Subject: slow, strong oil motor for winches and augers

Hello,

We build small winches, augers and wheel drives for farm and forestry machines. We want a hydraulic orbital motor that turns them directly, without a gearbox. We would take 10,000 a year and can pay about 180 euros each, ex works.

It should give 500 N·m steadily with 120 bar across its ports, and 650 N·m in short peaks. On 75 l/min it should reach at least 200 rpm, in either direction. Some machines run two motors in series, so a port may stand at 220 bar. The chain pulls on the shaft with 7.5 kN at the middle of the hub, and we expect 2,500 hours at full speed. It works outdoors in mud, from -20 °C, with oil up to 80 °C. Most users will connect two hoses only. The series machines add a G1/4 drain line. Our machines have their own brakes and relief valves.

These interfaces are fixed:
- Mounting plate: SAE A pilot of 82.5 mm, and four M12 bolts on a 106.4 mm circle, tightened with a ring spanner.
- Hubs: 1:10 taper, 36 mm long from 35 mm, with a 6 x 6 x 20 key whose top lies 19 mm from the axis, and an M20 x 1.5 nut with a split pin.
- Valve block: a flat side face with two G1/2 ports, 32 mm apart across the motor and 21 mm along it, and two M10 screws on the other diagonal, 43 by 31 mm apart.

There is room for 145 x 145 mm around the shaft and 240 mm behind the mounting face. One person lifts the motor into place, so please stay under 14 kg.

I understand that you machine castings and gears, that your spline cutters all have 25° flanks, and that one fitter builds each motor at a bench without special fixtures.

Regards,
Purchasing, drives

---

**How much oil per turn**

Torque and speed pull the displacement in opposite directions. At 120 bar and 90% mechanical efficiency, 500 N·m needs 2π × 500 / (12 MPa × 0.9) = 291 cm³ a turn. At 75 l/min and 95% volumetric efficiency, 200 rpm allows at most 356 cm³. I settle on 335 cm³, near the upper end, because I estimate that feeds and windows take 14 bar at full flow. With 313 cm³ the torque would need 112 bar besides, 6 bar too much in all.

An orbiting star with six lobes inside seven rollers fills 42 chambers in each turn of the shaft, so each fills with only 7.98 cm³. That is what replaces the gearbox. The rollers sit on a 66 mm circle, the star orbits at 2.5 mm, and the set is 60 mm wide.

A flatter set, 40 mm wide, would shorten the motor, but its area must grow 1.5 times. If 220 bar fills the whole circle round the roller pockets, 79.5 mm across, the load is 109 kN, or 27 kN on each of four tie bolts. The flatter set makes that 41 kN. An M10 bolt of class 12.9 gives about 40 kN at 65 to 70 N·m, which would let that joint open, so the narrow, long set wins.

Lobes cut directly into the stator would save seven rollers. But I estimate the contact pressure at about 1,640 MPa at 500 N·m, which ductile iron won't bear. Hardened 13.48 mm rollers stand it far better and spread it over pockets that wrap more than half of each roller. But hardened surfaces roll without limit only up to about 1,500 MPa, so their life must be worked out, and rollers and lobes resized if it is under 2,500 hours.

**Getting oil to the right chamber**

A spool on the output shaft is the cheaper valve. It seals by a gap, and leakage grows with the cube of the gap: wear from 0.02 to 0.03 mm lets through 3.4 times as much. It would also feel the chain pull. I choose a flat disc at the rear, turned by the star and pressed onto a valve plate.

The disc has twelve windows, joined alternately to ports A and B, and the plate has seven. Midway between two disc windows, a plate window is 5.61 mm from each, centre to centre at the inner ends, and all are 5.6 mm wide. So at these sizes it just closes, and A never meets B. With only 0.01 mm in hand, the windows still need a tolerance that keeps them from coming out wider.

A balance ring behind the disc, with a 300 N spring, takes up wear. Pressure at either port adds to the clamping. I estimate 9 to 15% more than the lift on the disc, and that needs testing.

**From an orbit to a shaft**

A cardan shaft with crowned splines passes on the star's turning and leaves out its orbit. Its heads are 80.5 mm apart, so it tilts 1.8°. Half that span would double the tilt. The splines have twelve teeth of module 2.5 with 25° flanks, to suit the cutters in the shop. The neck is 25.2 mm, just under the tooth roots, so that the hob can run out. At 650 N·m it carries 16T/πd³ = 207 MPa in shear.

The chain pull settles the bearings. Two bought 32008 taper roller bearings stand back to back, with load centres 36 mm apart. The pull acts 43.9 mm in front of the first, which therefore carries 7.5 × (36 + 43.9)/36 = 16.6 kN. Turned face to face in the same 44 mm, their centres would lie only 14 mm apart and the front one would carry 37 kN.

The hub is driven mainly by its taper. A nut at 200 N·m pulls with about 50 kN, and at a friction of 0.12 the taper holds about 585 N·m. The key takes the rest of a peak. Alone it would see 650 N·m / (16.2 mm × 6 mm × 20 mm) = 334 MPa of shear.

**Five sections on four bolts**

The body is a stack: bearing housing, wear plate, stator ring, valve plate and valve housing. Each working face can then be ground flat in the open. The tie bolts lie on a 104 mm circle, almost the same as the customer's 106.4 mm, so I turn the flange 45° to the body. The mounting bolts then fall between the lugs, where hollow sides and 28 mm spot faces leave room for washer and spanner.

Oil creeping along a joint could fill it out to its O-ring groove, 90.4 mm across. That would load each bolt with 35 kN. Small nicks therefore drain the grooves of the section joints to the case.

Two 5 mm dowels through each plate keep the sections in phase. If friction gave nothing, the two at the wear plate would take 650 N·m as a couple over the 69.3 mm between them, or 9.4 kN each. That is 478 MPa of shear, about half of what hardened pins bear. The iron round their 7.5 mm ends sees 250 MPa, and its grade must be set to suit.

**Leakage with two hoses**

Leakage runs through the cardan splines and the output shaft into the bearings and oils them. A face seal at the shaft's inner end blocks the short cut. The oil then leaves by the drain port or past one of two check balls into whichever port is the return. Supply pressure shuts the other ball. The shaft seal is a bought 150 bar type, because the case follows the return line when no drain is fitted. A dust lip sits in front of it.

**What 180 euros allows**

The price rules out milling the body's outline. All five sections are sand cast in ductile iron with 1° of draft, and their sides stay as cast under paint. Machining is kept for the working and mounting faces, bores, passages, ports and seats. The two plates are nitrided and lapped, and the stator's pockets and faces are ground.

The output shaft is forged, which saves cutting its collar and steps from bar. Star, cardan shaft, valve drive, disc and balance ring are cut from 20MnCr5 and case-hardened. The star has its lobes milled and its spline broached right through, then faces and lobes are ground. Rollers are sawn from bar and ground. The nut is cut from bar, the shaft washer stamped, and the port caps and face seal moulded. Bearings, shaft and dust seals, O-rings, dowels, balls, bolts, circlip and shim are catalogue parts, and one O-ring size serves three joints.

**One fitter, one direction**

Dowels and seals are pressed into the bearing housing first, the dust seal from the nose. The housing then stands nose down over a hole in the bench, because the shaft will stick out 60 mm past the pilot. The shaft unit follows, already built up with a shim picked to leave the bearings no play. Then come the wear plate, cardan shaft, stator, rollers, star, stop ring, valve drive, valve plate, balls and disc. The balance ring waits in the valve housing, held by grease and a thin blade, while that is lowered on. The dowels allow each section one position only. The disc is timed by hand, and a mistake there makes the motor run backward. On a winch that would lower a load meant to rise, so before the ports are capped the fitter feeds oil to port A of every motor, and the shaft must turn clockwise, seen from its end.

**Check against the brief**

- 500 N·m at 120 bar: met at low speed by calculation, with about 575 N·m at 90% efficiency. To be tested.
- 200 rpm on 75 l/min: met by calculation, with 224 rpm before leakage and about 212 after 5%. To be tested in both directions.
- Both together: not shown yet. The torque needs 2π × 500 / (335 × 0.9) = 10.4 MPa, or 104 bar, and I estimate another 14 bar lost in feeds and windows at full flow, so 118 bar. Since 2 bar in hand is less than my estimates may err, the motor must still prove torque and speed together in a test at 75 l/min.
- 650 N·m peaks: to be tested. The cardan neck holds by calculation, with 207 MPa where its core yields at about 350 MPa in shear, but the radii beside its heads, the splines and the lobes need the test.
- 220 bar at a port: the bolts hold, with 27 kN against a preload of 40 kN. The stator wall behind the roller on the port side is 10.7 mm thick and carries 22 × 39.75/10.7 = 82 MPa. Its bending, with pressure on one side only, is still to be calculated. Pressure test to follow.
- 2,500 hours under 7.5 kN: for the bearings, estimated at 3,400 hours at 224 rpm. To be tested. The shaft bends most at the 3.2 mm wall round its socket, under 7.5 × 43.9 = 329 N·m, and needs a fatigue calculation there before release. The life of rollers and lobes is still to be worked out too. At 10 kN the bearings' life would fall to about 1,300 hours, so the chain pull must not grow.
- Space: met, with 130 x 130 mm and 214 mm behind the mounting face, label pins included.
- Mass: met, at 13.2 kg.
- Mounting, hub, ports and valve block: met in their sizes. The flange holes are 13.5 mm for M12, larger than on an SAE A pump. For the split pin to meet the nut's slots, the tightened hub may stand at most 1.8 mm proud of the taper's small end. It must stand a little proud, or the nut can't clamp it, so I must ask the customer how the hubs seat.
- Two hoses or three: met. With high return pressure the drain line must be connected.
- Mud and -20 to 80 °C: seals chosen for it, to be tested.
- Your cutters and one fitter: met.
- 180 euros: not costed, which must be done for 10,000 a year before release. As-cast sides, bought bearings and shared O-rings serve it. Grinding the star's lobes is the step I would watch.

The motor has no brake, and with its ports blocked a load will still creep. The machine's own brake must hold it.

design.py (build123d, millimetres) builds the pieces and their assembly, and ends with product, the parts list, where each made piece names the folder of its shop programs. Its other words: bodies: what moves as one, the first standing still; joins: how the copies of a body hold; joints: a tree, each at 0 in the pose drawn; flexible: thin and springy; couples: gears, screws, belts and cables; order: each copy with the way it comes from, and how far; show: about six seconds of the product at work; stands: false if it is held, hung or bolted down; mounted: what a wall, door or bench holds; planet: wheels on a carrier; part_of: the larger machine; yearly: how many are made in a year; spec: the ratings, loads, sizes and flows of such a product; tolerances: datums, sizes and fits that matter, by piece. Part 1 of 2:

FILE: design.py
"""Hydraulic orbital motor, 335 cm3 a turn: roller gear set, disc valve, taper shaft. It stands on its rear, ports toward -y."""
import math
from functools import cache

from build123d import *


# The five clamped sections, from the rear up
VALVE_H, PLATE_T, GEAR_W, WEAR_T, HOUSING_H = 59.4, 14, 60, 20, 59
Z_PLATE = 61
Z_VALVE, Z_GEAR = Z_PLATE - VALVE_H, Z_PLATE + PLATE_T
Z_WEAR = Z_GEAR + GEAR_W
Z_HOUSING = Z_WEAR + WEAR_T
BODY, LUG_R, DRAFT = 103, 12, 1
BOLT_CIRCLE, BOLT_D, BOLT_L, BOLT_HOLE, BOLT_TAP = 104, 10, 160, 10.5, 20  # M10 tie bolts
BOLT_SEAT, SPOT_D, BOLT_WASHER = 9.4, 28, 2  # the spot face takes a socket
BOLT_XY = BOLT_CIRCLE / 2 * math.sqrt(0.5)
BOLTS = [(x * BOLT_XY, y * BOLT_XY) for x, y in ((1, 1), (-1, 1), (-1, -1), (1, -1))]
SECTION_RING, HOUSING_RING, CORD, GROOVE_W, GROOVE_H = 85, 75, 2, 2.7, 1.5  # O-ring bores and grooves
DOWEL_D, DOWEL_L, DOWEL_R, DOWEL_ANGLES, DOWEL_DEPTH = 5, 35, 49, (56, 146), 12  # two through each plate line the sections up, one way only
PRESS, SLIP = -0.03, 0.03  # reamed holes for pins
TAP_LEAD, TAP_ROOM = 2.5, 1.75  # pitches: the tap goes past the full thread, and the drill past the tap

# Bearing housing: square four-bolt flange with the pilot and bolt circle of SAE A
FLANGE, FLANGE_R, FLANGE_T, COVE = 100, 14, 18, 2
HOLLOW, FOOT_HOLLOW, FOOT_H, RAMP_TOP = 16.5, 9.5, 2.5, 9  # the sides fall in from the lugs by these angles, less so at the joint face
SEAT_R, SEAT_DEPTH = 14, 0.8  # spot faces and hollows take an M12 washer and a ring spanner
PILOT_D, PILOT_H, PILOT_CHAMFER, MOUNT_CIRCLE, MOUNT_HOLE = 82.5, 6.3, 1, 106.4, 13.5
DUST_D, DUST_W, DUST_DEPTH, THROAT_D = 40, 3.5, 4.3, 36
SEAL_D, SEAL_W, BACKUP_T, BACKUP_BORE, BACKUP_D = 52, 7, 1.21, 35.4, 51.7
BEARING_BORE, BEARING_D, BEARING_T, CUP_W = 40, 68, 19, 14.5  # taper roller bearing 32008
SPACER_T, SPACER_D, SPACER_PLAY = 6, 67.8, 0.1  # one spacer behind the cups and one between them
CUP_SHOULDER, CAGE_D, CAGE_ROOM = 61, 65, 6  # the bearing's abutments at its cup's back and front
CUP_SEAT = SPACER_PLAY + 2 * (SPACER_T + CUP_W)
CUP_BACKS = (CUP_SEAT - CUP_W, CUP_SEAT - CUP_W - SPACER_T)  # back to back, so that their load centres lie 36 apart
SEAL_SEAT, NOSE = HOUSING_H + 0.3, HOUSING_H + PILOT_H

# Output shaft: 35 with a 1:10 taper, key B 6 x 6 x 20, M20 x 1.5
SHAFT_D, TAPER, TAPER_L, END_L, TIP_OUT = 35, 0.1, 36, 58, 66.5
SHAFT_IN, SHAFT_GAP, SEAT_D = 5, 1, BEARING_BORE + 0.02  # its end turns in a recess of the wear plate; the cones' seat, m6
Z_SHAFT, SHAFT_L = Z_HOUSING - SHAFT_IN, SHAFT_IN + HOUSING_H + TIP_OUT
COLLAR_AT, COLLAR_T, COLLAR_D = SHAFT_IN + CUP_BACKS[0] + BEARING_T, 5, 46
SHIM_D, SHIM_T = 50, 1  # the shim is gauged for each shaft and picked to leave the bearings no play
CLIP_T, CLIP_GROOVE, CLIP_SLOT = 1.75, 37.5, 1.85  # circlip DIN 471
CLIP_AT = SHAFT_IN + CUP_BACKS[1] - BEARING_T - SHIM_T - CLIP_T
TAPER_AT = SHAFT_L - END_L
SHOULDER = TAPER_AT + TAPER_L
THREAD_D, THREAD_PITCH, RELIEF_D, RELIEF_W, PIN_HOLE, PIN_FROM_TIP = 20, 1.5, 17.7, 3, 4.5, 7.5  # the cross hole lies in the nut's slots with a hub 0 to 1.8 proud of the taper
KEY_W, KEY_L, KEY_TOP, KEY_ANGLE, KEYWAY_W = 6, 20, 19, -30, 5.97  # the keyway is P9
SOCKET_L, SPLINE_L, CHIP_ROOM, CHIP_D = 48.5, 23, 4, 33.6  # the socket is bored clear before and behind its spline
CHIP_R = 1.5  # the socket's thin wall meets its floor where the shaft bends most
SPLINE_AT = SOCKET_L - CHIP_ROOM - SPLINE_L
OIL_BORE, OIL_HOLE, OIL_AT = 6, 3, COLLAR_AT + COLLAR_T / 2
CENTRE_D, CENTRE_H = 3, 2.6  # 60 degree centre hole
WASHER_D, WASHER_BORE, WASHER_T = 44, 21, 3.42
NUT_AF, NUT_HEX, NUT_H, CROWN_D, SLOT_W, SLOT_H, NUT_ANGLE = 41, 7, 12.5, 27, 5, 5, -73
NUT_BACK = 13.5  # the nut is run back from the taper's shoulder, as delivered

# Gear set: seven rollers and six lobes displace 335 cm3 a turn
ROLLERS, ROLLER_D, ROLLER_CIRCLE, ORBIT = 7, 13.5, 66, 2.5
TIP_PLAY, POCKET_PLAY, END_PLAY, STATOR_BORE = 0.015, 0.02, 0.05, 64  # the play at a tip is that with its roller pressed back into the pocket
ROLLER_ANGLES = [-90 + 360 * k / ROLLERS for k in range(ROLLERS)]
CHAMBER_ANGLES = [a + 180 / ROLLERS for a in ROLLER_ANGLES]

# Involute splines and the two wobbling shafts
TEETH, FLANK = 12, 25
BIG, SMALL = 2.5, 1.5  # modules
TIP, MAJOR, MINOR = {BIG: 32, SMALL: 19.5}, {BIG: 33, SMALL: 20.4}, {BIG: 28, SMALL: 16.8}
SHIFT = {BIG: 0.3, SMALL: 0}  # profile shift, for a neck that bears the peak torque
THIN, CROWN = 0.15, 0.3  # play a flank in a head's middle, and more at its ends: tilted, the barrelled teeth bear half way out
CARDAN_HEAD, CARDAN_NECK, DRIVE_HEAD, DRIVE_NECK, TOOTH_CHAMFER = 20, 25.2, 6, 14, 0.8
CARDAN_BLEND = 2.5  # radius from the neck to each head; the teeth run out through it
BUTTON_D, BUTTON_H = 12, 5  # on each end of the cardan shaft; the socket's floor stops it with its teeth still in the spline
STOP_D, STOP_BORE, STOP_T = 27.8, 14, 8
Z_DRIVE, Z_STOP = Z_GEAR + 4.5, Z_GEAR + 9
Z_CARDAN, CARDAN_SPAN, DRIVE_SPAN = Z_STOP + STOP_T + 10.6, 80.5, 26  # Z: the middle of the head in the star; span: from head to head
CARDAN_TILT, DRIVE_TILT = (math.degrees(math.asin(ORBIT / span)) for span in (CARDAN_SPAN, DRIVE_SPAN))

# Wear plate with the G1/4 drain port
DRAIN_PAD, DRAIN_PAD_W, DRAIN_D, DRAIN_PITCH, DRAIN_TAP, DRAIN_RING_T = 52.5, 25, 13.157, 1.337, 13, 1.5
WEAR_BORE, FACE_SEAL_D, FACE_SEAL_BORE, FACE_SEAL_SEAT, FACE_SEAL_PRESS = 33, 39.5, 33.5, 2.5, 0.7
RECESS_D, RECESS_H = 56, SHAFT_IN + SHAFT_GAP
GALLERY_R, GALLERY_W, GALLERY_H, LEAK_R, LEAK_D = 32, 9.6, 13, 38, 5  # case oil on its way to drain and check balls
LEAK_ANGLES = (-110, -70)  # between a roller and a chamber's feed, 3 or more from both
NICK_R, NICK_W, VENT_ANGLE, VENT_D = (LEAK_R, SECTION_RING / 2), 2.5, 90, 3  # nicks and a vent drain the O-ring grooves, so that no pressure builds in the joints

# Valve plate, disc valve and balance ring
WINDOW_W, WINDOW_R, WINDOW_H = 5.6, (21.5, 24.5), 10
FEED_W, FEED_R, FEED_H, PLATE_BORE = 8, (26.5, 28), 7, 22
CROSS_R, CROSS_L = 29.3, 7  # a slot across each feed's outer end stays open on both sides of a lobe
BALL_D, BALL_R, BALL_POCKET, BALL_DEPTH, BALL_SEAT, CHECK_D, CHECK_TURN = 4.8, 37, 6, 4.5, 3, 4, 5
DISC_D, DISC_T, DISC_RIM, DISC_HUB, DISC_PLAY = 60, 20, 10, 49, 0.1
RELIEF_BORE, RELIEF_H = 25, 0.5  # the face is relieved inside its land
MOAT_R, MOAT_W, MOAT_H = 15.5, 2.5, 1  # A lies round the face and B in this groove, so that either clamps the disc a tenth harder than it lifts it
OUTER_H, INNER_H, REAR_HOLE, REAR_R, REAR_H = 16, 7.5, 7, 18.7, 17
A_WINDOW = 15  # timing: the first of six windows to port A; those to B lie between them
STEPS = [(DISC_D, 23), (48.4, 28.5), (45, 44), (26.4, 52)]  # the valve housing's bores and their depths
RING_HEAD, RING_SKIRT, RING_L, RING_PLAY, RING_GLAND = 5.7, 11.5, 31, 0.06, 26
OUTER_RING, INNER_RING = 45, 23  # squeezed 15%, so that the ring slides
CHANNEL_R, CHANNEL_W, CHANNEL_H, RING_HOLE, RING_HOLES, RING_HOLE_R = 18.6, 7.8, 2, 4.5, 12, 17.2
RING_RECESS, RING_VENT, SPRING_BORE, SPRING_SEAT = 0.5, 8, 16, 11
SPRING_D, SPRING_WIRE, SPRING_COILS, SPRING_FREE = 15, 2.5, 4, 27  # 300 N, more than both O-rings drag
SPRING_L = STEPS[3][1] - DISC_T - SPRING_SEAT
GUIDE_D, GUIDE_L, GUIDE_IN, GUIDE_DEPTH = 4, 30, 9, 10

# Valve housing outside: two G1/2 ports, two M10 manifold holes
PAD_Y, PAD_W, PAD_R, PAD_MID = 53, 70, 14, 32.4
PORT_D, PORT_PITCH, PORT_TAP, PORT_X, PORT_STAGGER = 20.955, 1.814, 15, 16, 21
PORTS = [(-PORT_X, PAD_MID + PORT_STAGGER / 2), (PORT_X, PAD_MID - PORT_STAGGER / 2)]  # A, B
PASSAGES = [(12, 38), (11, 45)]  # diameter and depth behind A and B
MANIFOLD_D, MANIFOLD_TAP, MANIFOLD_SINK, MANIFOLD_X, MANIFOLD_STAGGER = 10, 12, 11, 21.5, 31
MANIFOLD = [(side * MANIFOLD_X, PAD_MID + side * MANIFOLD_STAGGER / 2) for side in (1, -1)]
SLOPE_TOP, BOSS_W, BOSS_L, BOSS_H, RIB_W = 33, 44, 50, 2, 16
LABEL_W, LABEL_L, LABEL_T, LABEL_R, LABEL_HOLE, LABEL_PIN, LABEL_PIN_L, LABEL_PITCH = 41, 47, 0.61, 2, 1.8, 1.6, 4, (35, 41)
LABEL_PINS = [(x * LABEL_PITCH[0] / 2, y * LABEL_PITCH[1] / 2) for x in (-1, 1) for y in (-1, 1)]
CAP_D, CAP_H, CAP_BAND, CAP_HUB, CAP_WALL, CAP_RIB, CAP_SHANK, CAP_ANGLES = 32, 11, 4, 16, 1.8, 1.2, 10, (45, 8)

UP, DOWN = (Align.CENTER, Align.CENTER, Align.MIN), (Align.CENTER, Align.CENTER, Align.MAX)
LEAN, FLIP = math.tan(math.radians(DRAFT)), Rot(180, 0, 0)


def polar(r, angle):
    return r * math.cos(math.radians(angle)), r * math.sin(math.radians(angle))


def turned(*points):
    """A solid of revolution from (diameter, z) corners."""
    with BuildPart() as part:
        with BuildSketch(Plane.XZ):
            Polygon(*[(d / 2, z) for d, z in points], align=None)
        revolve(axis=Axis.Z)
    return part.part


def tube(outside, bore, length):
    return turned((bore, 0), (outside, 0), (outside, length), (bore, length))


def drilled(d, depth):
    """A blind hole down from z = 0, with the point of a 140 degree drill."""
    return turned((0, 0), (0, -depth - d / 2 * math.tan(math.radians(20))), (d, -depth), (d, 0))


def tap_depths(full, pitch):
    """How deep tap and drill go for this length of full thread."""
    return full + TAP_LEAD * pitch, full + (TAP_LEAD + TAP_ROOM) * pitch


def tapped(d, pitch, full):
    core, (depth, deep) = core_of(d, pitch), tap_depths(full, pitch)
    return turned((0, 0), (0, -deep - core / 2 * math.tan(math.radians(20))), (core, -deep), (core, -depth), (d, -depth), (d, 0))


def core_of(d, pitch):
    return round(d - pitch, 1) if d < 14 else round(2 * (d - pitch)) / 2


def ring_groove(bore):
    """The groove for a section's O-ring, in its rear face."""
    return tube(bore + 2 * GROOVE_W, bore, GROOVE_H)


def section():
    """The body's outline: four lugs, joined by bulging arcs that touch them."""
    flat = BODY / 2 - LUG_R
    back = (2 * BOLT_XY**2 - flat**2) / (2 * (flat - BOLT_XY))  # from the axis to an arc's centre
    way = Vector(BOLT_XY, BOLT_XY + back).normalized() * LUG_R
    x, y, corner = BOLT_XY + way.X, BOLT_XY + way.Y, BOLT_XY + LUG_R * math.sqrt(0.5)
    with BuildSketch() as outline:
        with BuildLine():
            for arc in (((y, x), (corner, corner), (x, y)), ((x, y), (0, BODY / 2), (-x, y))):
                for k in range(4):
                    ThreePointArc(*[Vector(p).rotate(Axis.Z, 90 * k) for p in arc])
        make_face()
    return outline.sketch


def waist(angle, inset=0):
    """The bearing housing's outline: from each lug a flank falls in by this angle to a round hollow."""
    slope, lug = math.tan(math.radians(angle)), LUG_R - inset
    middle = BOLT_XY * (1 - slope) + lug / math.cos(math.radians(angle))
    corner = middle / (1 - slope)
    with BuildSketch() as outline:
        Polygon(*[Vector(p).rotate(Axis.Z, 90 * k) for k in range(4) for p in ((middle, 0), (corner, corner))], align=None)
        fillet(outline.vertices().sort_by_distance((0, 0, 0))[4:], lug)
        fillet(outline.vertices().sort_by_distance((0, 0, 0))[:4], SEAT_R + inset)
    return outline.sketch


def drafted(outline, top, height):
    """A cast prism that hangs from its parting plane."""
    with BuildPart() as part:
        with BuildSketch(Plane.XY.offset(top)):
            add(outline)
        extrude(amount=-height, taper=DRAFT)
    return part.part


def flange_outline():
    with BuildSketch() as outline:
        RectangleRounded(FLANGE, FLANGE, FLANGE_R, rotation=45)
    return outline.sketch


def spline(m, outside, inside, thin=0.0):
    """Twelve involute teeth between two diameters, each flank set back by thin."""
    pitch, flank = m * TEETH / 2, math.radians(FLANK)
    radii = (inside / 2, (inside + outside) / 4, outside / 2)
    rolls = [math.acos(min(pitch * math.cos(flank) / r, 1)) for r in radii]
    thick = (math.pi / 2 + 2 * SHIFT[m] * math.tan(flank) - 2 * thin / m) / TEETH + math.tan(flank) - flank
    halves = [math.degrees(thick - math.tan(a) + a) for a in rolls]
    with BuildSketch() as teeth:
        with BuildLine():
            for k in range(TEETH):
                mid, step = 360 * k / TEETH, 360 / TEETH
                rising, falling = ([polar(r, mid + side * h) for r, h in zip(radii, halves)] for side in (-1, 1))
                ThreePointArc(*rising)
                ThreePointArc(rising[2], polar(radii[2], mid), falling[2])
                ThreePointArc(*falling[::-1])
                ThreePointArc(falling[0], polar(radii[0], mid + step / 2), polar(radii[0], mid + step - halves[0]))
        make_face()
    return teeth.sketch


def socket(m):
    """An inside spline, its roots rounded for the quench."""
    with BuildSketch() as hole:
        add(spline(m, MAJOR[m], MINOR[m]))
        fillet(hole.vertices().sort_by_distance((0, 0, 0))[2 * TEETH:], 0.2 * m)
    return hole.sketch


def root_of(m):
    return m * (TEETH - 2.5 + 2 * SHIFT[m])


def head_blank(m, length):
    """Corners of a splined head as turned, about its middle."""
    edge, half = TIP[m] - 2 * TOOTH_CHAMFER, length / 2
    return [(edge, -half), (TIP[m], TOOTH_CHAMFER - half), (TIP[m], half - TOOTH_CHAMFER), (edge, half)]


def crowned(share):
    """A flank's play at this share of the way from a head's middle to its end."""
    return THIN + CROWN * share**2


@cache
def crowned_head(m, length, neck, blend):
    """Its neck lies toward +z."""
    half = length / 2
    with BuildPart(mode=Mode.PRIVATE) as blank:
        add(turned((0, -half), *head_blank(m, length), (0, half)))
        if blend:
            Cylinder(neck / 2, length, align=UP)
            fillet(blank.faces().filter_by(Plane.XY).sort_by(Axis.Z)[1].inner_wires()[0].edges(), blend)
    reach = 1.01 + blend / half
    with BuildPart() as part:
        for share in (-reach, 0, reach):
            with BuildSketch(Plane.XY.offset(share * half)):
                add(spline(m, TIP[m] + 0.2, root_of(m), crowned(share)))
        loft()
        add(blank.part, mode=Mode.INTERSECT)
    return part.part


def wobble_shaft(modules, length, span, neck, blend=0):
    """Two crowned heads on a neck that lies under the tooth roots, for the hob to run out."""
    with BuildPart() as part:
        Cylinder(neck / 2, span, align=UP)
        for m, place in zip(modules, (Pos(), Pos(0, 0, span) * FLIP)):
            with Locations(place):
                add(crowned_head(m, length, neck, blend))
    return part.part


def windows(angles, radii, width):
    """Radial slots with round ends."""
    with BuildSketch() as slots:
        with Locations(*[Pos(polar(sum(radii) / 2, a)) * Rot(0, 0, a) for a in angles]):
            SlotCenterToCenter(radii[1] - radii[0], width)
    return slots.sketch


def side_place(x, y, z):
    """A place on the port side, its z pointing out."""
    return Pos(x, -y, z) * Rot(90, 0, 0)


UNDER = HOUSING_H - FLANGE_T  # the flange's back


def bearing_housing_casting():
    with BuildPart(mode=Mode.PRIVATE) as coves:  # between each hollow side and the flange
        add(drafted(waist(HOLLOW, 0.1), UNDER, 2 * COVE))
        with Locations((0, 0, UNDER)):
            Cylinder(BODY, 1, align=UP)
        fillet(coves.faces().filter_by(Plane.XY).sort_by(Axis.Z)[1].inner_wires()[0].edges(), COVE)
        add(drafted(flange_outline(), UNDER, COVE), mode=Mode.INTERSECT)
    with BuildPart() as part:
        for angle, z in ((FOOT_HOLLOW, 0), (FOOT_HOLLOW, FOOT_H), (HOLLOW, RAMP_TOP), (HOLLOW, UNDER), (HOLLOW, UNDER + COVE)):
            with BuildSketch(Plane.XY.offset(z)):
                add(waist(angle, abs(UNDER - z) * LEAN))
        loft(ruled=True)
        fillet(part.edges().group_by(Axis.Z)[-1], 0.9 * COVE)  # the lugs' ends
        with BuildSketch(Plane.XY.offset(UNDER)):
            add(flange_outline())
        extrude(amount=FLANGE_T, taper=DRAFT)
        add(coves.part)
    return part.part


# Bores of the bearing housing, from the rear and from the nose
HOUSING_BORES = [(BEARING_D + 1, 0), (BEARING_D, 1), (BEARING_D, CUP_SEAT), (CAGE_D, CUP_SEAT), (CAGE_D, CUP_SEAT + CAGE_ROOM), (SEAL_D + 0.6, CUP_SEAT + CAGE_ROOM),
                 (SEAL_D, CUP_SEAT + CAGE_ROOM + 0.8), (SEAL_D, SEAL_SEAT), (THROAT_D, SEAL_SEAT), (THROAT_D, NOSE - DUST_DEPTH)]
DUST_BORE = [(DUST_D + 1.6, NOSE), (DUST_D, NOSE - 0.8), (DUST_D, NOSE - DUST_DEPTH), (THROAT_D, NOSE - DUST_DEPTH)]
PILOT = [(PILOT_D - 2 * PILOT_CHAMFER, NOSE), (PILOT_D, NOSE - PILOT_CHAMFER), (PILOT_D, HOUSING_H)]
MOUNT_HOLES = [polar(MOUNT_CIRCLE / 2, 90 * k) for k in range(4)]
DOWELS = [polar(DOWEL_R, a) for a in DOWEL_ANGLES]
LEAKS, BALLS = ([polar(r, a) for a in LEAK_ANGLES] for r in (LEAK_R, BALL_R))


def dowel_holes(z, way, fit):
    """In the joint face at z, for the dowels of the plate next to it."""
    return [Pos(x, y, z) * way * drilled(DOWEL_D + fit, DOWEL_DEPTH) for x, y in DOWELS]


def bolt_seats():
    """The spot faces on the flange's back, open to its corners."""
    with BuildSketch() as seats:
        with PolarLocations(MOUNT_CIRCLE / 2 + SEAT_R, 4):
            SlotCenterToCenter(2 * SEAT_R, 2 * SEAT_R)
    return seats.sketch


def make_bearing_housing():
    with BuildPart() as part:
        add(bearing_housing_casting())
        add(turned((0, NOSE), *PILOT, (0, HOUSING_H)))
        add(turned((0, 0), *HOUSING_BORES, *DUST_BORE[-2::-1], (0, NOSE)), mode=Mode.SUBTRACT)
        add(ring_groove(HOUSING_RING), mode=Mode.SUBTRACT)
        with Locations(*[(x, y, HOUSING_H) for x, y in MOUNT_HOLES]):
            Cylinder(MOUNT_HOLE / 2, FLANGE_T, align=DOWN, mode=Mode.SUBTRACT)
        with BuildSketch(Plane.XY.offset(UNDER + SEAT_DEPTH)):
            add(bolt_seats())
        extrude(amount=-SEAT_DEPTH - COVE, mode=Mode.SUBTRACT)
        add(dowel_holes(0, FLIP, PRESS), mode=Mode.SUBTRACT)
        with Locations(*[Pos(p) * FLIP for p in BOLTS]):
            add(tapped(BOLT_D, 1.5, BOLT_TAP), mode=Mode.SUBTRACT)
    return part.part


def stack_plate(height, bore, nicks):
    """What wear plate, stator ring and valve plate have in common."""
    with BuildPart() as part:
        add(drafted(section(), height, height))
        Hole(bore / 2)
        with Locations(*BOLTS):
            Hole(BOLT_HOLE / 2)
        add(ring_groove(SECTION_RING), mode=Mode.SUBTRACT)
        extrude(windows(nicks, NICK_R, NICK_W), GROOVE_H, mode=Mode.SUBTRACT)
    return part.part


def drain_pad(out):
    with BuildSketch() as pad:
        with Locations((0, -out)):
            Rectangle(DRAIN_PAD_W, 6, align=(Align.CENTER, Align.MIN))
    return pad.sketch


def make_wear_plate():
    with BuildPart() as part:
        add(stack_plate(WEAR_T, WEAR_BORE, LEAK_ANGLES))
        add(drafted(drain_pad(DRAIN_PAD + 1), WEAR_T, WEAR_T))
        split(bisect_by=Plane.XZ.offset(DRAIN_PAD), keep=Keep.BOTTOM)
        with Locations((0, 0, WEAR_T)):
            Cylinder(RECESS_D / 2, RECESS_H, align=DOWN, mode=Mode.SUBTRACT)
            Cylinder(FACE_SEAL_D / 2, RECESS_H + FACE_SEAL_SEAT, align=DOWN, mode=Mode.SUBTRACT)
        with Locations(*DOWELS):
            Hole((DOWEL_D + SLIP) / 2)
        with BuildSketch(Plane.XY.offset(WEAR_T)):
            SlotArc(Edge.make_circle(GALLERY_R, Plane.XY, *LEAK_ANGLES), GALLERY_W)
        extrude(amount=-GALLERY_H, mode=Mode.SUBTRACT)
        with Locations(*[Pos(p) * FLIP for p in LEAKS]):
            add(drilled(LEAK_D, GALLERY_H), mode=Mode.SUBTRACT)
        with Locations(side_place(0, DRAIN_PAD, WEAR_T / 2)):
            add(tapped(DRAIN_D, DRAIN_PITCH, DRAIN_TAP), mode=Mode.SUBTRACT)
    return part.part


def make_stator_ring():
    with BuildPart() as part:
        add(stack_plate(GEAR_W, STATOR_BORE, [*LEAK_ANGLES, VENT_ANGLE]))
        with Locations(*[polar(ROLLER_CIRCLE / 2, a) for a in ROLLER_ANGLES]):
            Hole(ROLLER_D / 2)
        with Locations(*LEAKS):
            Hole(LEAK_D / 2)
        add(dowel_holes(0, FLIP, PRESS) + dowel_holes(GEAR_W, Rot(), SLIP), mode=Mode.SUBTRACT)
    return part.part


def make_roller():
    """Its ends are sharp: a chamfer would leak from chamber to chamber."""
    with BuildPart() as part:
        Cylinder((ROLLER_D - POCKET_PLAY) / 2, GEAR_W - END_PLAY, align=UP)
    return part.part


def lobe_point(angle, stock=0.0):
    """The star's outline: a roller's radius inside the trochoid that the rollers' centres trace on it. A lobe points along +x."""
    slow, fast = (Vector(polar(1, n * angle)) for n in (1, ROLLERS))
    centre = slow * ROLLER_CIRCLE / 2 + fast * ORBIT
    normal = (slow * ROLLER_CIRCLE / 2 + fast * ORBIT * ROLLERS).normalized()
    return centre - normal * (ROLLER_D / 2 - POCKET_PLAY + TIP_PLAY - stock)


def lobes():
    with BuildLine() as outline:
        Spline(*[lobe_point(k) for k in range(360)], periodic=True)
    return outline.edge()


def make_star():
    with BuildPart() as part:
        with BuildSketch():
            make_face(lobes())
            add(socket(BIG), mode=Mode.SUBTRACT)
        extrude(amount=GEAR_W - END_PLAY)
    return part.part


def make_valve_plate():
    with BuildPart() as part:
        add(stack_plate(PLATE_T, PLATE_BORE, [VENT_ANGLE]))
        with Locations(polar(LEAK_R, VENT_ANGLE)):
            Hole(VENT_D / 2)
        with Locations(*DOWELS):
            Hole((DOWEL_D + SLIP) / 2)
        extrude(windows(CHAMBER_ANGLES, WINDOW_R, WINDOW_W), WINDOW_H, mode=Mode.SUBTRACT)
        with BuildSketch(Plane.XY.offset(PLATE_T)):
            add(windows(CHAMBER_ANGLES, FEED_R, FEED_W))
            with PolarLocations(CROSS_R, ROLLERS, CHAMBER_ANGLES[0]):
                SlotCenterToCenter(CROSS_L, WINDOW_W, rotation=90)
        extrude(amount=-FEED_H, mode=Mode.SUBTRACT)
        with Locations(*[Pos(p) * FLIP for p in BALLS]):
            add(drilled(BALL_POCKET, BALL_DEPTH), mode=Mode.SUBTRACT)
            Hole(BALL_SEAT / 2)
    return part.part


A_ANGLES, B_ANGLES = ([A_WINDOW + turn + 60 * k for k in range(6)] for turn in (0, 30))
MOAT_FEED = (MOAT_R + MOAT_W / 4, WINDOW_R[0])
DISC_OUTSIDE = [(DISC_HUB, 0), (DISC_HUB, DISC_T - DISC_RIM), (DISC_D - DISC_PLAY - 1, DISC_T - DISC_RIM), (DISC_D - DISC_PLAY, DISC_T - DISC_RIM + 0.5), (DISC_D - DISC_PLAY, DISC_T)]


def make_disc_valve():
    with BuildPart() as part:
        add(turned((0, 0), *DISC_OUTSIDE, (RELIEF_BORE, DISC_T), (RELIEF_BORE, DISC_T - RELIEF_H), (0, DISC_T - RELIEF_H)))
        extrude(socket(SMALL), DISC_T, mode=Mode.SUBTRACT)
        for angles, depth in ((A_ANGLES, OUTER_H), (B_ANGLES, INNER_H)):
            with BuildSketch(Plane.XY.offset(DISC_T)):
                add(windows(angles, WINDOW_R, WINDOW_W))
            extrude(amount=-depth, mode=Mode.SUBTRACT)
        with BuildSketch(Plane.XY.offset(DISC_T)):
            Circle(MOAT_R + MOAT_W / 2)
            Circle(MOAT_R - MOAT_W / 2, mode=Mode.SUBTRACT)
            add(windows(B_ANGLES, MOAT_FEED, MOAT_W))
        extrude(amount=-MOAT_H, mode=Mode.SUBTRACT)
        with Locations(*[polar(REAR_R, a) for a in B_ANGLES]):
            Cylinder(REAR_HOLE / 2, REAR_H, align=UP, mode=Mode.SUBTRACT)
    return part.part


# The balance ring hangs from its face at z = 0: head, skirt and spigot, each a step of the housing's bore
HEAD_D, SKIRT_D, SPIGOT_D = (d - RING_PLAY for d, _ in STEPS[1:])
RING_OUTSIDE = [(SPIGOT_D - 1, -RING_L), (SPIGOT_D, -RING_L + 0.8), (SPIGOT_D, -RING_SKIRT), (SKIRT_D - 1, -RING_SKIRT), (SKIRT_D, -RING_SKIRT + 1),
                (SKIRT_D, -RING_HEAD), (HEAD_D, -RING_HEAD), (HEAD_D, 0)]
RING_HOLE_PLACES = [polar(RING_HOLE_R, 90 + 360 * k / RING_HOLES) for k in range(RING_HOLES)]


def make_balance_ring():
    with BuildPart() as part:
        add(turned(*RING_OUTSIDE, (STEPS[3][0], 0), (STEPS[3][0], -RING_RECESS), (RING_VENT, -RING_RECESS), (RING_VENT, -SPRING_SEAT), (SPRING_BORE, -SPRING_SEAT), (SPRING_BORE, -RING_L)))
        with Locations((0, 0, -RING_GLAND - GROOVE_W)):
            add(tube(HEAD_D, INNER_RING, GROOVE_W), mode=Mode.SUBTRACT)
        with Locations((0, 0, -CHANNEL_H)):
            add(tube(2 * CHANNEL_R + CHANNEL_W, 2 * CHANNEL_R - CHANNEL_W, CHANNEL_H), mode=Mode.SUBTRACT)
        with Locations(*RING_HOLE_PLACES):
            Hole(RING_HOLE / 2)
    return part.part


def valve_housing_casting(pad_y=PAD_Y):
    with BuildPart(mode=Mode.PRIVATE) as rear:  # the sides slope in to the label's boss, between four lugs and their ribs
        with BuildSketch(Plane.XY.offset(BOSS_H)):
            Rectangle(BOSS_W + 2, BOSS_L + 2)
        with BuildSketch(Plane.XY.offset(SLOPE_TOP)):
            Rectangle(BODY + 2, BODY + 2)
        loft()
        with Locations((0, 0, SLOPE_TOP)):
            Box(BODY + 2, BODY + 2, VALVE_H, align=UP)
        with BuildSketch(Plane.XY.offset(SLOPE_TOP)) as ribs:
            with Locations(*BOLTS):
                Circle(LUG_R + 0.3)
            Rectangle(BOLT_CIRCLE, RIB_W, rotation=45)
            Rectangle(BOLT_CIRCLE, RIB_W, rotation=-45)
            fillet(ribs.vertices().filter_by(lambda v: 20 < math.hypot(v.X, v.Y) < BOLT_CIRCLE / 2 - 8), 6)
        extrude(amount=BOSS_H + 2 - SLOPE_TOP, taper=DRAFT)
    with BuildPart() as part:
        add(drafted(section(), VALVE_H, VALVE_H))
        add(rear.part, mode=Mode.INTERSECT)
        with BuildSketch(Plane.XZ.offset(pad_y)) as pad:
            Polygon(*[(side * (PAD_W / 2 - (VALVE_H - z) * LEAN), z) for side, z in ((-1, BOSS_H), (1, BOSS_H), (1, VALVE_H), (-1, VALVE_H))], align=None)
            fillet(pad.vertices().group_by(Axis.Y)[0], PAD_R)
        extrude(amount=BOLT_XY - 6 - pad_y)
        with BuildSketch(mode=Mode.PRIVATE) as blend:  # coves beside the port pad
            add(section())
            Rectangle(PAD_W, PAD_Y, align=(Align.CENTER, Align.MAX))
            fillet(blend.vertices().filter_by(lambda v: abs(abs(v.X) - PAD_W / 2) < 0.01 and v.Y > -PAD_Y + 1), COVE)
            offset(amount=-0.1)
            split(bisect_by=Plane.XZ.offset(BOLT_XY + LUG_R / 2))
        add(drafted(blend.sketch, VALVE_H, VALVE_H - BOSS_H - PAD_R))
        with BuildSketch(Plane.XY.offset(SLOPE_TOP)):
            with Locations((0, -BOLT_XY)):
                Rectangle(BOSS_W + 4, BOLT_XY, align=(Align.CENTER, Align.MIN))
        extrude(amount=BOSS_H - SLOPE_TOP, taper=DRAFT)
        with BuildSketch(Plane.XY.offset(BOSS_H)):
            RectangleRounded(BOSS_W, BOSS_L, 3)
        extrude(amount=-BOSS_H, taper=DRAFT)
    return part.part


VALVE_BORES = [(STEPS[0][0] + 1, VALVE_H)]
for (d, depth), above in zip(STEPS, (0, *[depth for _, depth in STEPS])):  # each step has a lead-in, but the floor of the O-ring's gland: its edge is only broken
    wider, lead = (0.2, 0.1) if d == OUTER_RING else (1, 1.2)
    VALVE_BORES += [(d + wider, VALVE_H - above)] * (above > 0) + [(d, VALVE_H - above - lead), (d, VALVE_H - depth)]
CHECK_HOLES = [(polar(BALL_R, a + side * CHECK_TURN), VALVE_H - z) for a, side, (_, z) in zip(LEAK_ANGLES, (1, -1), PORTS)]


def make_valve_housing():
    with BuildPart() as part:
        add(valve_housing_casting())
        add(turned((0, VALVE_H), *VALVE_BORES, (0, VALVE_BORES[-1][1])), mode=Mode.SUBTRACT)
        with Locations(*BOLTS):
            Hole(BOLT_HOLE / 2)
            Cylinder(SPOT_D / 2, BOLT_SEAT, align=UP, mode=Mode.SUBTRACT)
        for (x, z), passage in zip(PORTS, PASSAGES):
            with Locations(side_place(x, PAD_Y, z)):
                add(tapped(PORT_D, PORT_PITCH, PORT_TAP), mode=Mode.SUBTRACT)
                add(drilled(*passage), mode=Mode.SUBTRACT)
        with Locations(*[side_place(x, PAD_Y, z) for x, z in MANIFOLD]):
            add(tapped(MANIFOLD_D, 1.5, MANIFOLD_TAP), mode=Mode.SUBTRACT)
            Cone(0, MANIFOLD_SINK / 2, MANIFOLD_SINK / 2, align=DOWN, mode=Mode.SUBTRACT)
        add(dowel_holes(VALVE_H, Rot(), SLIP), mode=Mode.SUBTRACT)
        for (x, y), depth in CHECK_HOLES:
            with Locations((x, y, VALVE_H)):
                add(drilled(CHECK_D, depth), mode=Mode.SUBTRACT)
        with Locations((*RING_HOLE_PLACES[0], VALVE_H - STEPS[2][1])):
            add(drilled(GUIDE_D + PRESS, GUIDE_DEPTH), mode=Mode.SUBTRACT)
        with Locations(*[Pos(p) * FLIP for p in LABEL_PINS]):
            add(drilled(LABEL_PIN, LABEL_PIN_L + 1), mode=Mode.SUBTRACT)
    return part.part


COLLAR_END = COLLAR_AT + COLLAR_T
SOCKET_MOUTH = [(CHIP_D, 0), (CHIP_D, SPLINE_AT - 1.5), (MINOR[BIG], SPLINE_AT)]
SHAFT_REAR = [(SEAT_D - 1, 0), (SEAT_D, 1), (SEAT_D, COLLAR_AT), (COLLAR_D, COLLAR_AT), (COLLAR_D, COLLAR_END)]
SHAFT_FRONT = [(THREAD_D - 2.4, SHAFT_L), (THREAD_D, SHAFT_L - 1.2), (THREAD_D, SHOULDER), (SHAFT_D - TAPER * TAPER_L - 1, SHOULDER), (SHAFT_D - TAPER * (TAPER_L - 0.5), SHOULDER - 0.5), (SHAFT_D, TAPER_AT),
               (SHAFT_D, COLLAR_END + 1), (SHAFT_D + 2, COLLAR_END)]


def make_output_shaft():
    with BuildPart(mode=Mode.PRIVATE) as chip_room:
        with Locations((0, 0, SOCKET_L)):
            Cylinder(CHIP_D / 2, CHIP_ROOM, align=DOWN)
        fillet(chip_room.edges().sort_by(Axis.Z)[-1], CHIP_R)
    with BuildPart() as part:
        add(turned((0, SPLINE_AT), *SOCKET_MOUTH[::-1], *SHAFT_REAR, *SHAFT_FRONT[::-1], (CENTRE_D, SHAFT_L), (0, SHAFT_L - CENTRE_H)))
        with Locations((0, 0, SHOULDER)):
            add(tube(SHAFT_D, RELIEF_D, RELIEF_W), mode=Mode.SUBTRACT)
        with Locations((0, 0, CLIP_AT)):
            add(tube(COLLAR_D, CLIP_GROOVE, CLIP_SLOT), mode=Mode.SUBTRACT)
        extrude(socket(BIG), SPLINE_AT + SPLINE_L, mode=Mode.SUBTRACT)
        add(chip_room.part, mode=Mode.SUBTRACT)
        with Locations(FLIP):
            add(drilled(OIL_BORE, OIL_AT + 2), mode=Mode.SUBTRACT)
        with Locations(Plane.YZ.offset(SHAFT_D).location * Pos(0, OIL_AT)):
            add(drilled(OIL_HOLE, SHAFT_D), mode=Mode.SUBTRACT)
        with Locations(Plane.YZ.location * Pos(0, SHAFT_L - PIN_FROM_TIP)):
            Hole(PIN_HOLE / 2)
        with BuildSketch(Plane.YZ.offset(KEY_TOP - KEY_W)):
            with Locations((0, SHOULDER - KEY_L / 2)):
                SlotCenterToCenter(KEY_L, KEYWAY_W, rotation=90)
        extrude(amount=KEY_W, mode=Mode.SUBTRACT)
    return part.part


def make_cardan_shaft():
    with BuildPart() as part:
        add(wobble_shaft((BIG, BIG), CARDAN_HEAD, CARDAN_SPAN, CARDAN_NECK, CARDAN_BLEND))
        with Locations((0, 0, CARDAN_SPAN / 2)):
            Cylinder(BUTTON_D / 2, CARDAN_SPAN + CARDAN_HEAD + 2 * BUTTON_H)
    return part.part


def make_valve_drive():
    return wobble_shaft((BIG, SMALL), DRIVE_HEAD, DRIVE_SPAN, DRIVE_NECK)


def make_stop_ring():
    return tube(STOP_D, STOP_BORE, STOP_T)


def make_bearing_spacer():
    return tube(SPACER_D, CAGE_D, SPACER_T)


def make_cup_spacer():
    return tube(SPACER_D, CUP_SHOULDER, SPACER_T)


def make_backup_washer():
    return tube(BACKUP_D, BACKUP_BORE, BACKUP_T)


def make_shaft_washer():
    return tube(WASHER_D, WASHER_BORE, WASHER_T)


def make_face_seal():
    top = FACE_SEAL_SEAT + SHAFT_GAP + FACE_SEAL_PRESS
    return turned((FACE_SEAL_BORE, 0), (FACE_SEAL_D, 0), (FACE_SEAL_D, FACE_SEAL_SEAT), (FACE_SEAL_D - 2, top), (FACE_SEAL_BORE + 2, top), (FACE_SEAL_BORE, FACE_SEAL_SEAT))


def make_spring():
    return tube(SPRING_D, SPRING_D - 2 * SPRING_WIRE, SPRING_L)


NUT_CORNER = NUT_AF / math.cos(math.radians(30))
NUT_BEVEL = (NUT_CORNER - NUT_AF) / 2 * math.tan(math.radians(30))


def make_slotted_nut():
    with BuildPart() as part:
        with BuildSketch():
            RegularPolygon(NUT_AF / 2, 6, major_radius=False)
        extrude(amount=NUT_H)
        add(turned((THREAD_D, 0), (NUT_AF, 0), (NUT_CORNER, NUT_BEVEL), (NUT_CORNER, NUT_HEX - NUT_BEVEL), (NUT_AF, NUT_HEX), (CROWN_D, NUT_HEX),
                   (CROWN_D, NUT_H - 0.5), (CROWN_D - 1, NUT_H), (THREAD_D, NUT_H)), mode=Mode.INTERSECT)
        with Locations(*[Pos(0, 0, NUT_H) * Rot(0, 0, 60 * k) for k in range(3)]):
            Box(NUT_AF, SLOT_W, SLOT_H, align=DOWN, mode=Mode.SUBTRACT)
    return part.part


def make_port_cap():
    lean = 2 * CAP_H * LEAN
    with BuildPart(mode=Mode.PRIVATE) as pockets:
        with BuildSketch(Plane.XY.offset(CAP_H)):
            Circle(CAP_D / 2 - 0.5 - CAP_WALL)
            Circle(CAP_HUB / 2, mode=Mode.SUBTRACT)
            with PolarLocations(0, 2, angular_range=180):
                Rectangle(CAP_D, CAP_RIB, mode=Mode.SUBTRACT)
        extrude(amount=CAP_WALL - CAP_H, taper=DRAFT)
    with BuildPart() as part:
        add(turned((0, CAP_H), (CAP_D - 1, CAP_H), (CAP_D - 0.75, CAP_BAND), (CAP_D - 0.15, CAP_BAND), (CAP_D, 0), (PORT_D, 0), (PORT_D, 1 - CAP_SHANK), (PORT_D - 2, -CAP_SHANK),
                   (PORT_D - 4, -CAP_SHANK), (PORT_D - 4 - lean, 0), (CAP_HUB - 2 * CAP_WALL + lean, 0), (CAP_HUB - 2 * CAP_WALL, CAP_H - CAP_WALL), (0, CAP_H - CAP_WALL)))
        add(pockets.part, mode=Mode.SUBTRACT)
    return part.part


def make_label():
    with BuildPart() as part:
        with BuildSketch():
            RectangleRounded(LABEL_W, LABEL_L, LABEL_R)
            with Locations(*LABEL_PINS):
                Circle(LABEL_HOLE / 2, mode=Mode.SUBTRACT)
        extrude(amount=LABEL_T)
    return part.part


# Bought parts
def make_bearing_cup():
    """A sliding fit in the housing: shaft and bearings go in as one unit."""
    return turned((56.5, 0), (BEARING_D - 2, 0), (BEARING_D, 1), (BEARING_D, CUP_W - 0.5), (BEARING_D - 1, CUP_W), (63.65, CUP_W))


def make_bearing_cone():
    with BuildPart() as part:
        add(turned((BEARING_BORE, 0), (46.4, 0), (46.4, 2.5), (44.9, 2.5), (49.9, 15.4), (54.5, 15.4), (54.5, BEARING_T), (BEARING_BORE + 2, BEARING_T), (BEARING_BORE, BEARING_T - 1)))
        add(turned((51.6, 1.2), (53.2, 1.2), (60, 16.7), (58.4, 16.7)))  # cage
        with PolarLocations(27, 22):
            with Locations(Pos(0, 0, 8.93) * Rot(0, 12.36, 0)):
                Cone(3.13, 3.47, 12.9)
    return part.part


def make_shaft_seal():
    return turned((38, 0), (SEAL_D - 1, 0), (SEAL_D, 0.7), (SEAL_D, SEAL_W), (47.5, SEAL_W), (47.5, 2.5), (40, 2.5), (40, 6.5), (38, 6.5), (SHAFT_D, 5), (SHAFT_D + 1, 3), (SHAFT_D + 1, 0.5))


def make_dust_seal():
    return turned((THROAT_D + 1, 0), (DUST_D, 0), (DUST_D, 2.5), (38, 2.5), (36.2, DUST_W), (SHAFT_D, DUST_W), (SHAFT_D, DUST_W - 0.5), (THROAT_D + 1, 1.5))


def make_o_ring(bore):
    with BuildPart() as part:
        Torus((bore + CORD) / 2, CORD / 2)
    return part.part


def make_tie_bolt():
    with BuildPart() as part:
        with BuildSketch():
            RegularPolygon(8, 6, major_radius=False)
        extrude(amount=6.4)
        add(turned((0, 0), (19, 0), (19, 5.4), (15.5, 6.4), (0, 6.4)), mode=Mode.INTERSECT)
        add(turned((0, 0), (0, -BOLT_L), (BOLT_D - 1.2, -BOLT_L), (BOLT_D, 0.6 - BOLT_L), (BOLT_D, 0)))
    return part.part


def make_drain_plug():
    with BuildPart() as part:
        add(turned((0, 3), (17, 3), (18, 2.5), (18, 0), (11, 0), (11, -2), (DRAIN_D, -2), (DRAIN_D, -11), (11.2, -12), (0, -12)))
        with BuildSketch(Plane.XY.offset(3)):
            RegularPolygon(3, 6, major_radius=False)
        extrude(amount=-7, mode=Mode.SUBTRACT)
    return part.part


def make_label_pin():
    with BuildPart() as part:
        with BuildSketch(Plane.XZ):
            with BuildLine():
                TangentArc((0, 1), (1.4, 0), tangent=(1, 0))
                Polyline((1.4, 0), (LABEL_PIN / 2, 0), (LABEL_PIN / 2, 0.5 - LABEL_PIN_L), (0.6, -LABEL_PIN_L), (0, -LABEL_PIN_L), (0, 1))
            make_face()
        revolve(axis=Axis.Z)
    return part.part


def make_dowel(d, length):
    return turned((0, 0), (d - 0.4, 0), (d, 0.8), (d, length - 0.4), (d - 0.8, length), (0, length))


def make_circlip():
    inner = CLIP_GROOVE / 2
    with BuildPart() as part:
        with BuildSketch():
            with Locations((0, 0.9)):
                Circle(inner + 3.5)
            with Locations((0, -inner)):
                Rectangle(15.6, 12)  # lugs
            Circle(inner + 6, mode=Mode.INTERSECT)
            Circle(inner, mode=Mode.SUBTRACT)
            with Locations((0, -inner)):
                Rectangle(5.6, inner, mode=Mode.SUBTRACT)
            with Locations((-5.3, -inner - 2.9), (5.3, -inner - 2.9)):
                Circle(1.25, mode=Mode.SUBTRACT)
        extrude(amount=CLIP_T)
    return part.part


def make_key():
    with BuildPart() as part:
        Box(KEY_W, KEY_W, KEY_L, align=(Align.MAX, Align.CENTER, Align.MAX))
        chamfer(part.edges().filter_by(Axis.Z), 0.3)
    return part.part


def make_ball():
    with BuildPart() as part:
        Sphere(BALL_D / 2)
    return part.part

Z_RING = Z_PLATE - DISC_T
BEARINGS = [Pos(0, 0, Z_HOUSING + CUP_BACKS[0]), Pos(0, 0, Z_HOUSING + CUP_BACKS[1]) * FLIP]

if __name__ == "__main__":
    cup, cone, section_ring, roller, ball = make_bearing_cup(), make_bearing_cone(), make_o_ring(SECTION_RING), make_roller(), make_ball()
    bolt, bolt_washer, cap, label_pin = make_tie_bolt(), tube(20, 10.5, BOLT_WASHER), make_port_cap(), make_label_pin()
    dowel = make_dowel(DOWEL_D, DOWEL_L)
    assembly = Compound(children=[
        Pos(0, 0, Z_HOUSING) * make_bearing_housing(),  # Bearing housing-1
        Pos(0, 0, Z_WEAR) * make_wear_plate(),  # Wear plate-1
        Pos(0, 0, Z_GEAR) * make_stator_ring(),  # Stator ring-1
        Pos(0, 0, Z_PLATE) * make_valve_plate(),  # Valve plate-1
        Pos(0, 0, Z_VALVE) * make_valve_housing(),  # Valve housing-1
        Pos(0, 0, Z_SHAFT) * Rot(0, 0, KEY_ANGLE) * make_output_shaft(),  # Output shaft-1
        Rot(0, 0, KEY_ANGLE) * Pos(KEY_TOP, 0, Z_SHAFT + SHOULDER) * make_key(),  # Key-1
        Pos(0, 0, Z_SHAFT + SHOULDER) * make_shaft_washer(),  # Shaft washer-1
        Pos(0, 0, Z_SHAFT + SHOULDER + NUT_BACK) * Rot(0, 0, NUT_ANGLE) * make_slotted_nut(),  # Slotted nut-1
        *[place * cup for place in BEARINGS],  # Bearing cup
        *[place * cone for place in BEARINGS],  # Bearing cone
        Pos(0, 0, Z_HOUSING) * make_bearing_spacer(),  # Bearing spacer-1
        Pos(0, 0, Z_HOUSING + CUP_BACKS[1]) * make_cup_spacer(),  # Cup spacer-1
        Pos(0, 0, Z_SHAFT + CLIP_AT + CLIP_T) * tube(SHIM_D, BEARING_BORE + 0.1, SHIM_T),  # Shim-1
        Pos(0, 0, Z_SHAFT + CLIP_AT) * make_circlip(),  # Circlip-1
        *[Pos(x, y, z + DOWEL_L / 2) * FLIP * dowel for z in (Z_WEAR + WEAR_T / 2, Z_PLATE + PLATE_T / 2) for x, y in DOWELS],  # Dowel
        Pos(0, 0, Z_HOUSING + NOSE - DUST_DEPTH) * make_dust_seal(),  # Dust seal-1
        Pos(0, 0, Z_HOUSING + SEAL_SEAT - BACKUP_T) * make_backup_washer(),  # Back-up washer-1
        Pos(0, 0, Z_HOUSING + SEAL_SEAT - BACKUP_T) * FLIP * make_shaft_seal(),  # Shaft seal-1
        Pos(0, 0, Z_HOUSING - RECESS_H - FACE_SEAL_SEAT) * make_face_seal(),  # Face seal-1
        Pos(0, -ORBIT, Z_CARDAN) * Rot(-CARDAN_TILT, 0, 0) * make_cardan_shaft(),  # Cardan shaft-1
        Pos(0, -ORBIT, Z_GEAR + END_PLAY / 2) * make_star(),  # Star-1
        *[Pos(*polar(ROLLER_CIRCLE / 2, a), Z_GEAR + END_PLAY / 2) * roller for a in ROLLER_ANGLES],  # Roller
        Pos(0, -ORBIT, Z_STOP) * make_stop_ring(),  # Stop ring-1
        Pos(0, -ORBIT, Z_DRIVE) * Rot(180 + DRIVE_TILT, 0, 0) * make_valve_drive(),  # Valve drive-1
        Pos(0, 0, Z_RING) * make_disc_valve(),  # Disc valve-1
        Pos(0, 0, Z_RING) * make_balance_ring(),  # Balance ring-1
        Pos(0, 0, Z_PLATE - STEPS[3][1]) * make_spring(),  # Valve spring-1
        Pos(*RING_HOLE_PLACES[0], Z_PLATE - STEPS[2][1] - GUIDE_IN) * make_dowel(GUIDE_D, GUIDE_L),  # Guide pin-1
        *[Pos(x, y, Z_PLATE + BALL_D / 2) * ball for x, y in BALLS],  # Check ball
        Pos(0, 0, Z_HOUSING + GROOVE_H / 2) * make_o_ring(HOUSING_RING),  # Housing O-ring-1
        *[Pos(0, 0, z + GROOVE_H / 2) * section_ring for z in (Z_WEAR, Z_GEAR, Z_PLATE)],  # Section O-ring
        Pos(0, 0, Z_RING - RING_HEAD - GROOVE_W / 2) * make_o_ring(OUTER_RING),  # Outer O-ring-1
        Pos(0, 0, Z_RING - RING_GLAND - GROOVE_W / 2) * make_o_ring(INNER_RING),  # Inner O-ring-1
        *[Pos(x, y, Z_VALVE + BOLT_SEAT - BOLT_WASHER) * bolt_washer for x, y in BOLTS],  # Bolt washer
        *[Pos(x, y, Z_VALVE + BOLT_SEAT - BOLT_WASHER) * FLIP * bolt for x, y in BOLTS],  # Tie bolt
        side_place(0, DRAIN_PAD, Z_WEAR + WEAR_T / 2) * tube(18, 14.2, DRAIN_RING_T),  # Sealing ring-1
        side_place(0, DRAIN_PAD + DRAIN_RING_T, Z_WEAR + WEAR_T / 2) * make_drain_plug(),  # Drain plug-1
        *[side_place(x, PAD_Y, Z_VALVE + z) * Rot(0, 0, a) * cap for (x, z), a in zip(PORTS, CAP_ANGLES)],  # Port cap
        Pos(0, 0, Z_VALVE - LABEL_T) * make_label(),  # Label-1
        *[Pos(x, y, Z_VALVE - LABEL_T) * FLIP * label_pin for x, y in LABEL_PINS],  # Label pin
    ])


def made(folder, material, finish, **more):
    return {"folder": folder, "material": material, "finish": finish, **more}


def thread(male, d, pitch, start, end):
    return {"male": male, "d": d, "pitch": pitch, "from": list(start), "to": list(end)}


def copies(name, count):
    return [f"{name}-{k + 1}" for k in range(count)]


def put(names, way, travel):
    return {"put": [names] if isinstance(names, str) else names, "from": way, "travel": travel}


def held(d, z, size, position=None, on=(0, 0)):
    """The tolerance of a round face."""
    return {"at": [on[0] + d / 2, on[1], z], "size": size, **({"position": position} if position else {})}


def pinned(*heights):
    return [held(0, z, "JS7", 0.02, p) for z in heights for p in DOWELS]


BLACK, IRON, CASE_STEEL = "#202126 paint", "ductile iron", "case-hardening steel 20MnCr5"
BEARING = {"bought": "taper roller bearing 32008, 40 x 68 x 19", "material": "bearing steel 100Cr6", "finish": "ground steel"}
PIN = {"material": "hardened steel, 60 HRC", "finish": "ground steel"}
FRONT, REAR, SIDE = [0, 0, 1], [0, 0, -1], [0, -1, 0]
MOUTHS = [[x, PORT_TAP - PAD_Y, Z_VALVE + z] for x, z in PORTS]
LAND = [BOLT_CIRCLE / 2 - 4, 0, 0]  # a point on a section's joint face
CHAMBERS = [[*polar(STATOR_BORE / 2 - 2, a), Z_GEAR + 2] for a in CHAMBER_ANGLES]

product = {
    "name": "Hydraulic orbital motor, 335 cm3",
    "yearly": 10000,
    "pieces": {
        "Bearing housing": made("bearing_housing", IRON, BLACK, threads=[thread(False, BOLT_D, 1.5, (*p, 0), (*p, BOLT_TAP)) for p in BOLTS]),  # flange face and pilot are bare iron
        "Wear plate": made("wear_plate", IRON, BLACK),
        "Stator ring": made("stator_ring", IRON, BLACK),
        "Valve plate": made("valve_plate", IRON, BLACK),
        "Valve housing": made("valve_housing", IRON, BLACK, threads=[thread(False, PORT_D, PORT_PITCH, (x, -PAD_Y, z), (x, PORT_TAP - PAD_Y, z)) for x, z in PORTS]),
        "Output shaft": made("output_shaft", CASE_STEEL, "ground steel", threads=[thread(True, THREAD_D, THREAD_PITCH, (0, 0, SHOULDER + RELIEF_W), (0, 0, SHAFT_L))]),
        "Shaft washer": made("shaft_washer", "mild steel S235", "brass"),
        "Slotted nut": made("slotted_nut", "steel C45", "brass", threads=[thread(False, THREAD_D, THREAD_PITCH, (0, 0, 0), (0, 0, NUT_H))]),
        "Bearing spacer": made("bearing_spacer", "steel C45", "steel"),
        "Cup spacer": made("cup_spacer", "steel C45", "steel"),
        "Back-up washer": made("backup_washer", "steel DC01", "steel"),
        "Face seal": made("face_seal", "rubber PU", "black rubber"),
        "Cardan shaft": made("cardan_shaft", CASE_STEEL, "steel"),
        "Star": made("star", CASE_STEEL, "ground steel"),
        "Roller": made("roller", "bearing steel 100Cr6", "ground steel"),
        "Stop ring": made("stop_ring", CASE_STEEL, "steel"),
        "Valve drive": made("valve_drive", CASE_STEEL, "steel"),
        "Disc valve": made("disc_valve", CASE_STEEL, "ground steel"),
        "Balance ring": made("balance_ring", CASE_STEEL, "ground steel"),
        "Valve spring": made("valve_spring", "spring steel", "steel"),
        "Port cap": made("port_cap", "PP", "#26272d plastic", threads=[thread(True, PORT_D, PORT_PITCH, (0, 0, 0), (0, 0, -CAP_SHANK))]),
        "Label": made("label", "aluminium 5052-H32", "aluminium"),
        "Bearing cup": {**BEARING, "grams": 89},
        "Bearing cone": {**BEARING, "grams": 181},
        "Key": {"bought": "parallel key DIN6885 B 6 x 6 x 20", "material": "steel C45", "finish": "steel"},
        "Shaft seal": {"bought": "high-pressure rotary shaft seal 35 x 52 x 7, nbr, 150 bar", "material": "rubber NBR", "finish": "black rubber", "grams": 18},
        "Dust seal": {"bought": "dust lip seal 35 x 40 x 3.5, nbr", "material": "rubber NBR", "finish": "black rubber", "grams": 2},
        "Housing O-ring": {"bought": f"ORING {HOUSING_RING}x{CORD}", "material": "rubber NBR"},
        "Section O-ring": {"bought": f"ORING {SECTION_RING}x{CORD}", "material": "rubber NBR"},
        "Outer O-ring": {"bought": f"ORING {OUTER_RING}x{CORD}", "material": "rubber NBR"},  # both rings on the balance ring are 90 Shore A
        "Inner O-ring": {"bought": f"ORING {INNER_RING}x{CORD}", "material": "rubber NBR"},
        "Check ball": {"bought": f"BALL {BALL_D}"},
        "Guide pin": {"bought": f"hardened dowel pin {GUIDE_D} m6 x {GUIDE_L}, steel, ISO 8734", **PIN, "grams": 3},
        "Dowel": {"bought": f"hardened dowel pin {DOWEL_D} m6 x {DOWEL_L}, steel, ISO 8734", **PIN, "grams": 5.4},
        "Shim": {"bought": "shim ring 40 x 50 x 1, steel, DIN 988", "material": "steel strip, cold rolled", "finish": "steel", "grams": 5.5},
        "Circlip": {"bought": "shaft circlip DIN 471 40 x 1.75, groove 37.5 x 1.85", "material": "spring steel", "finish": "blackened spring steel", "grams": 6, "flexible": True},
        "Tie bolt": {"bought": "hexagon bolt ISO 4014 M10 x 160, class 12.9", "material": "alloy steel 42CrMo4", "finish": BLACK, "threads": [thread(True, BOLT_D, 1.5, (0, 0, 32 - BOLT_L), (0, 0, -BOLT_L))]},
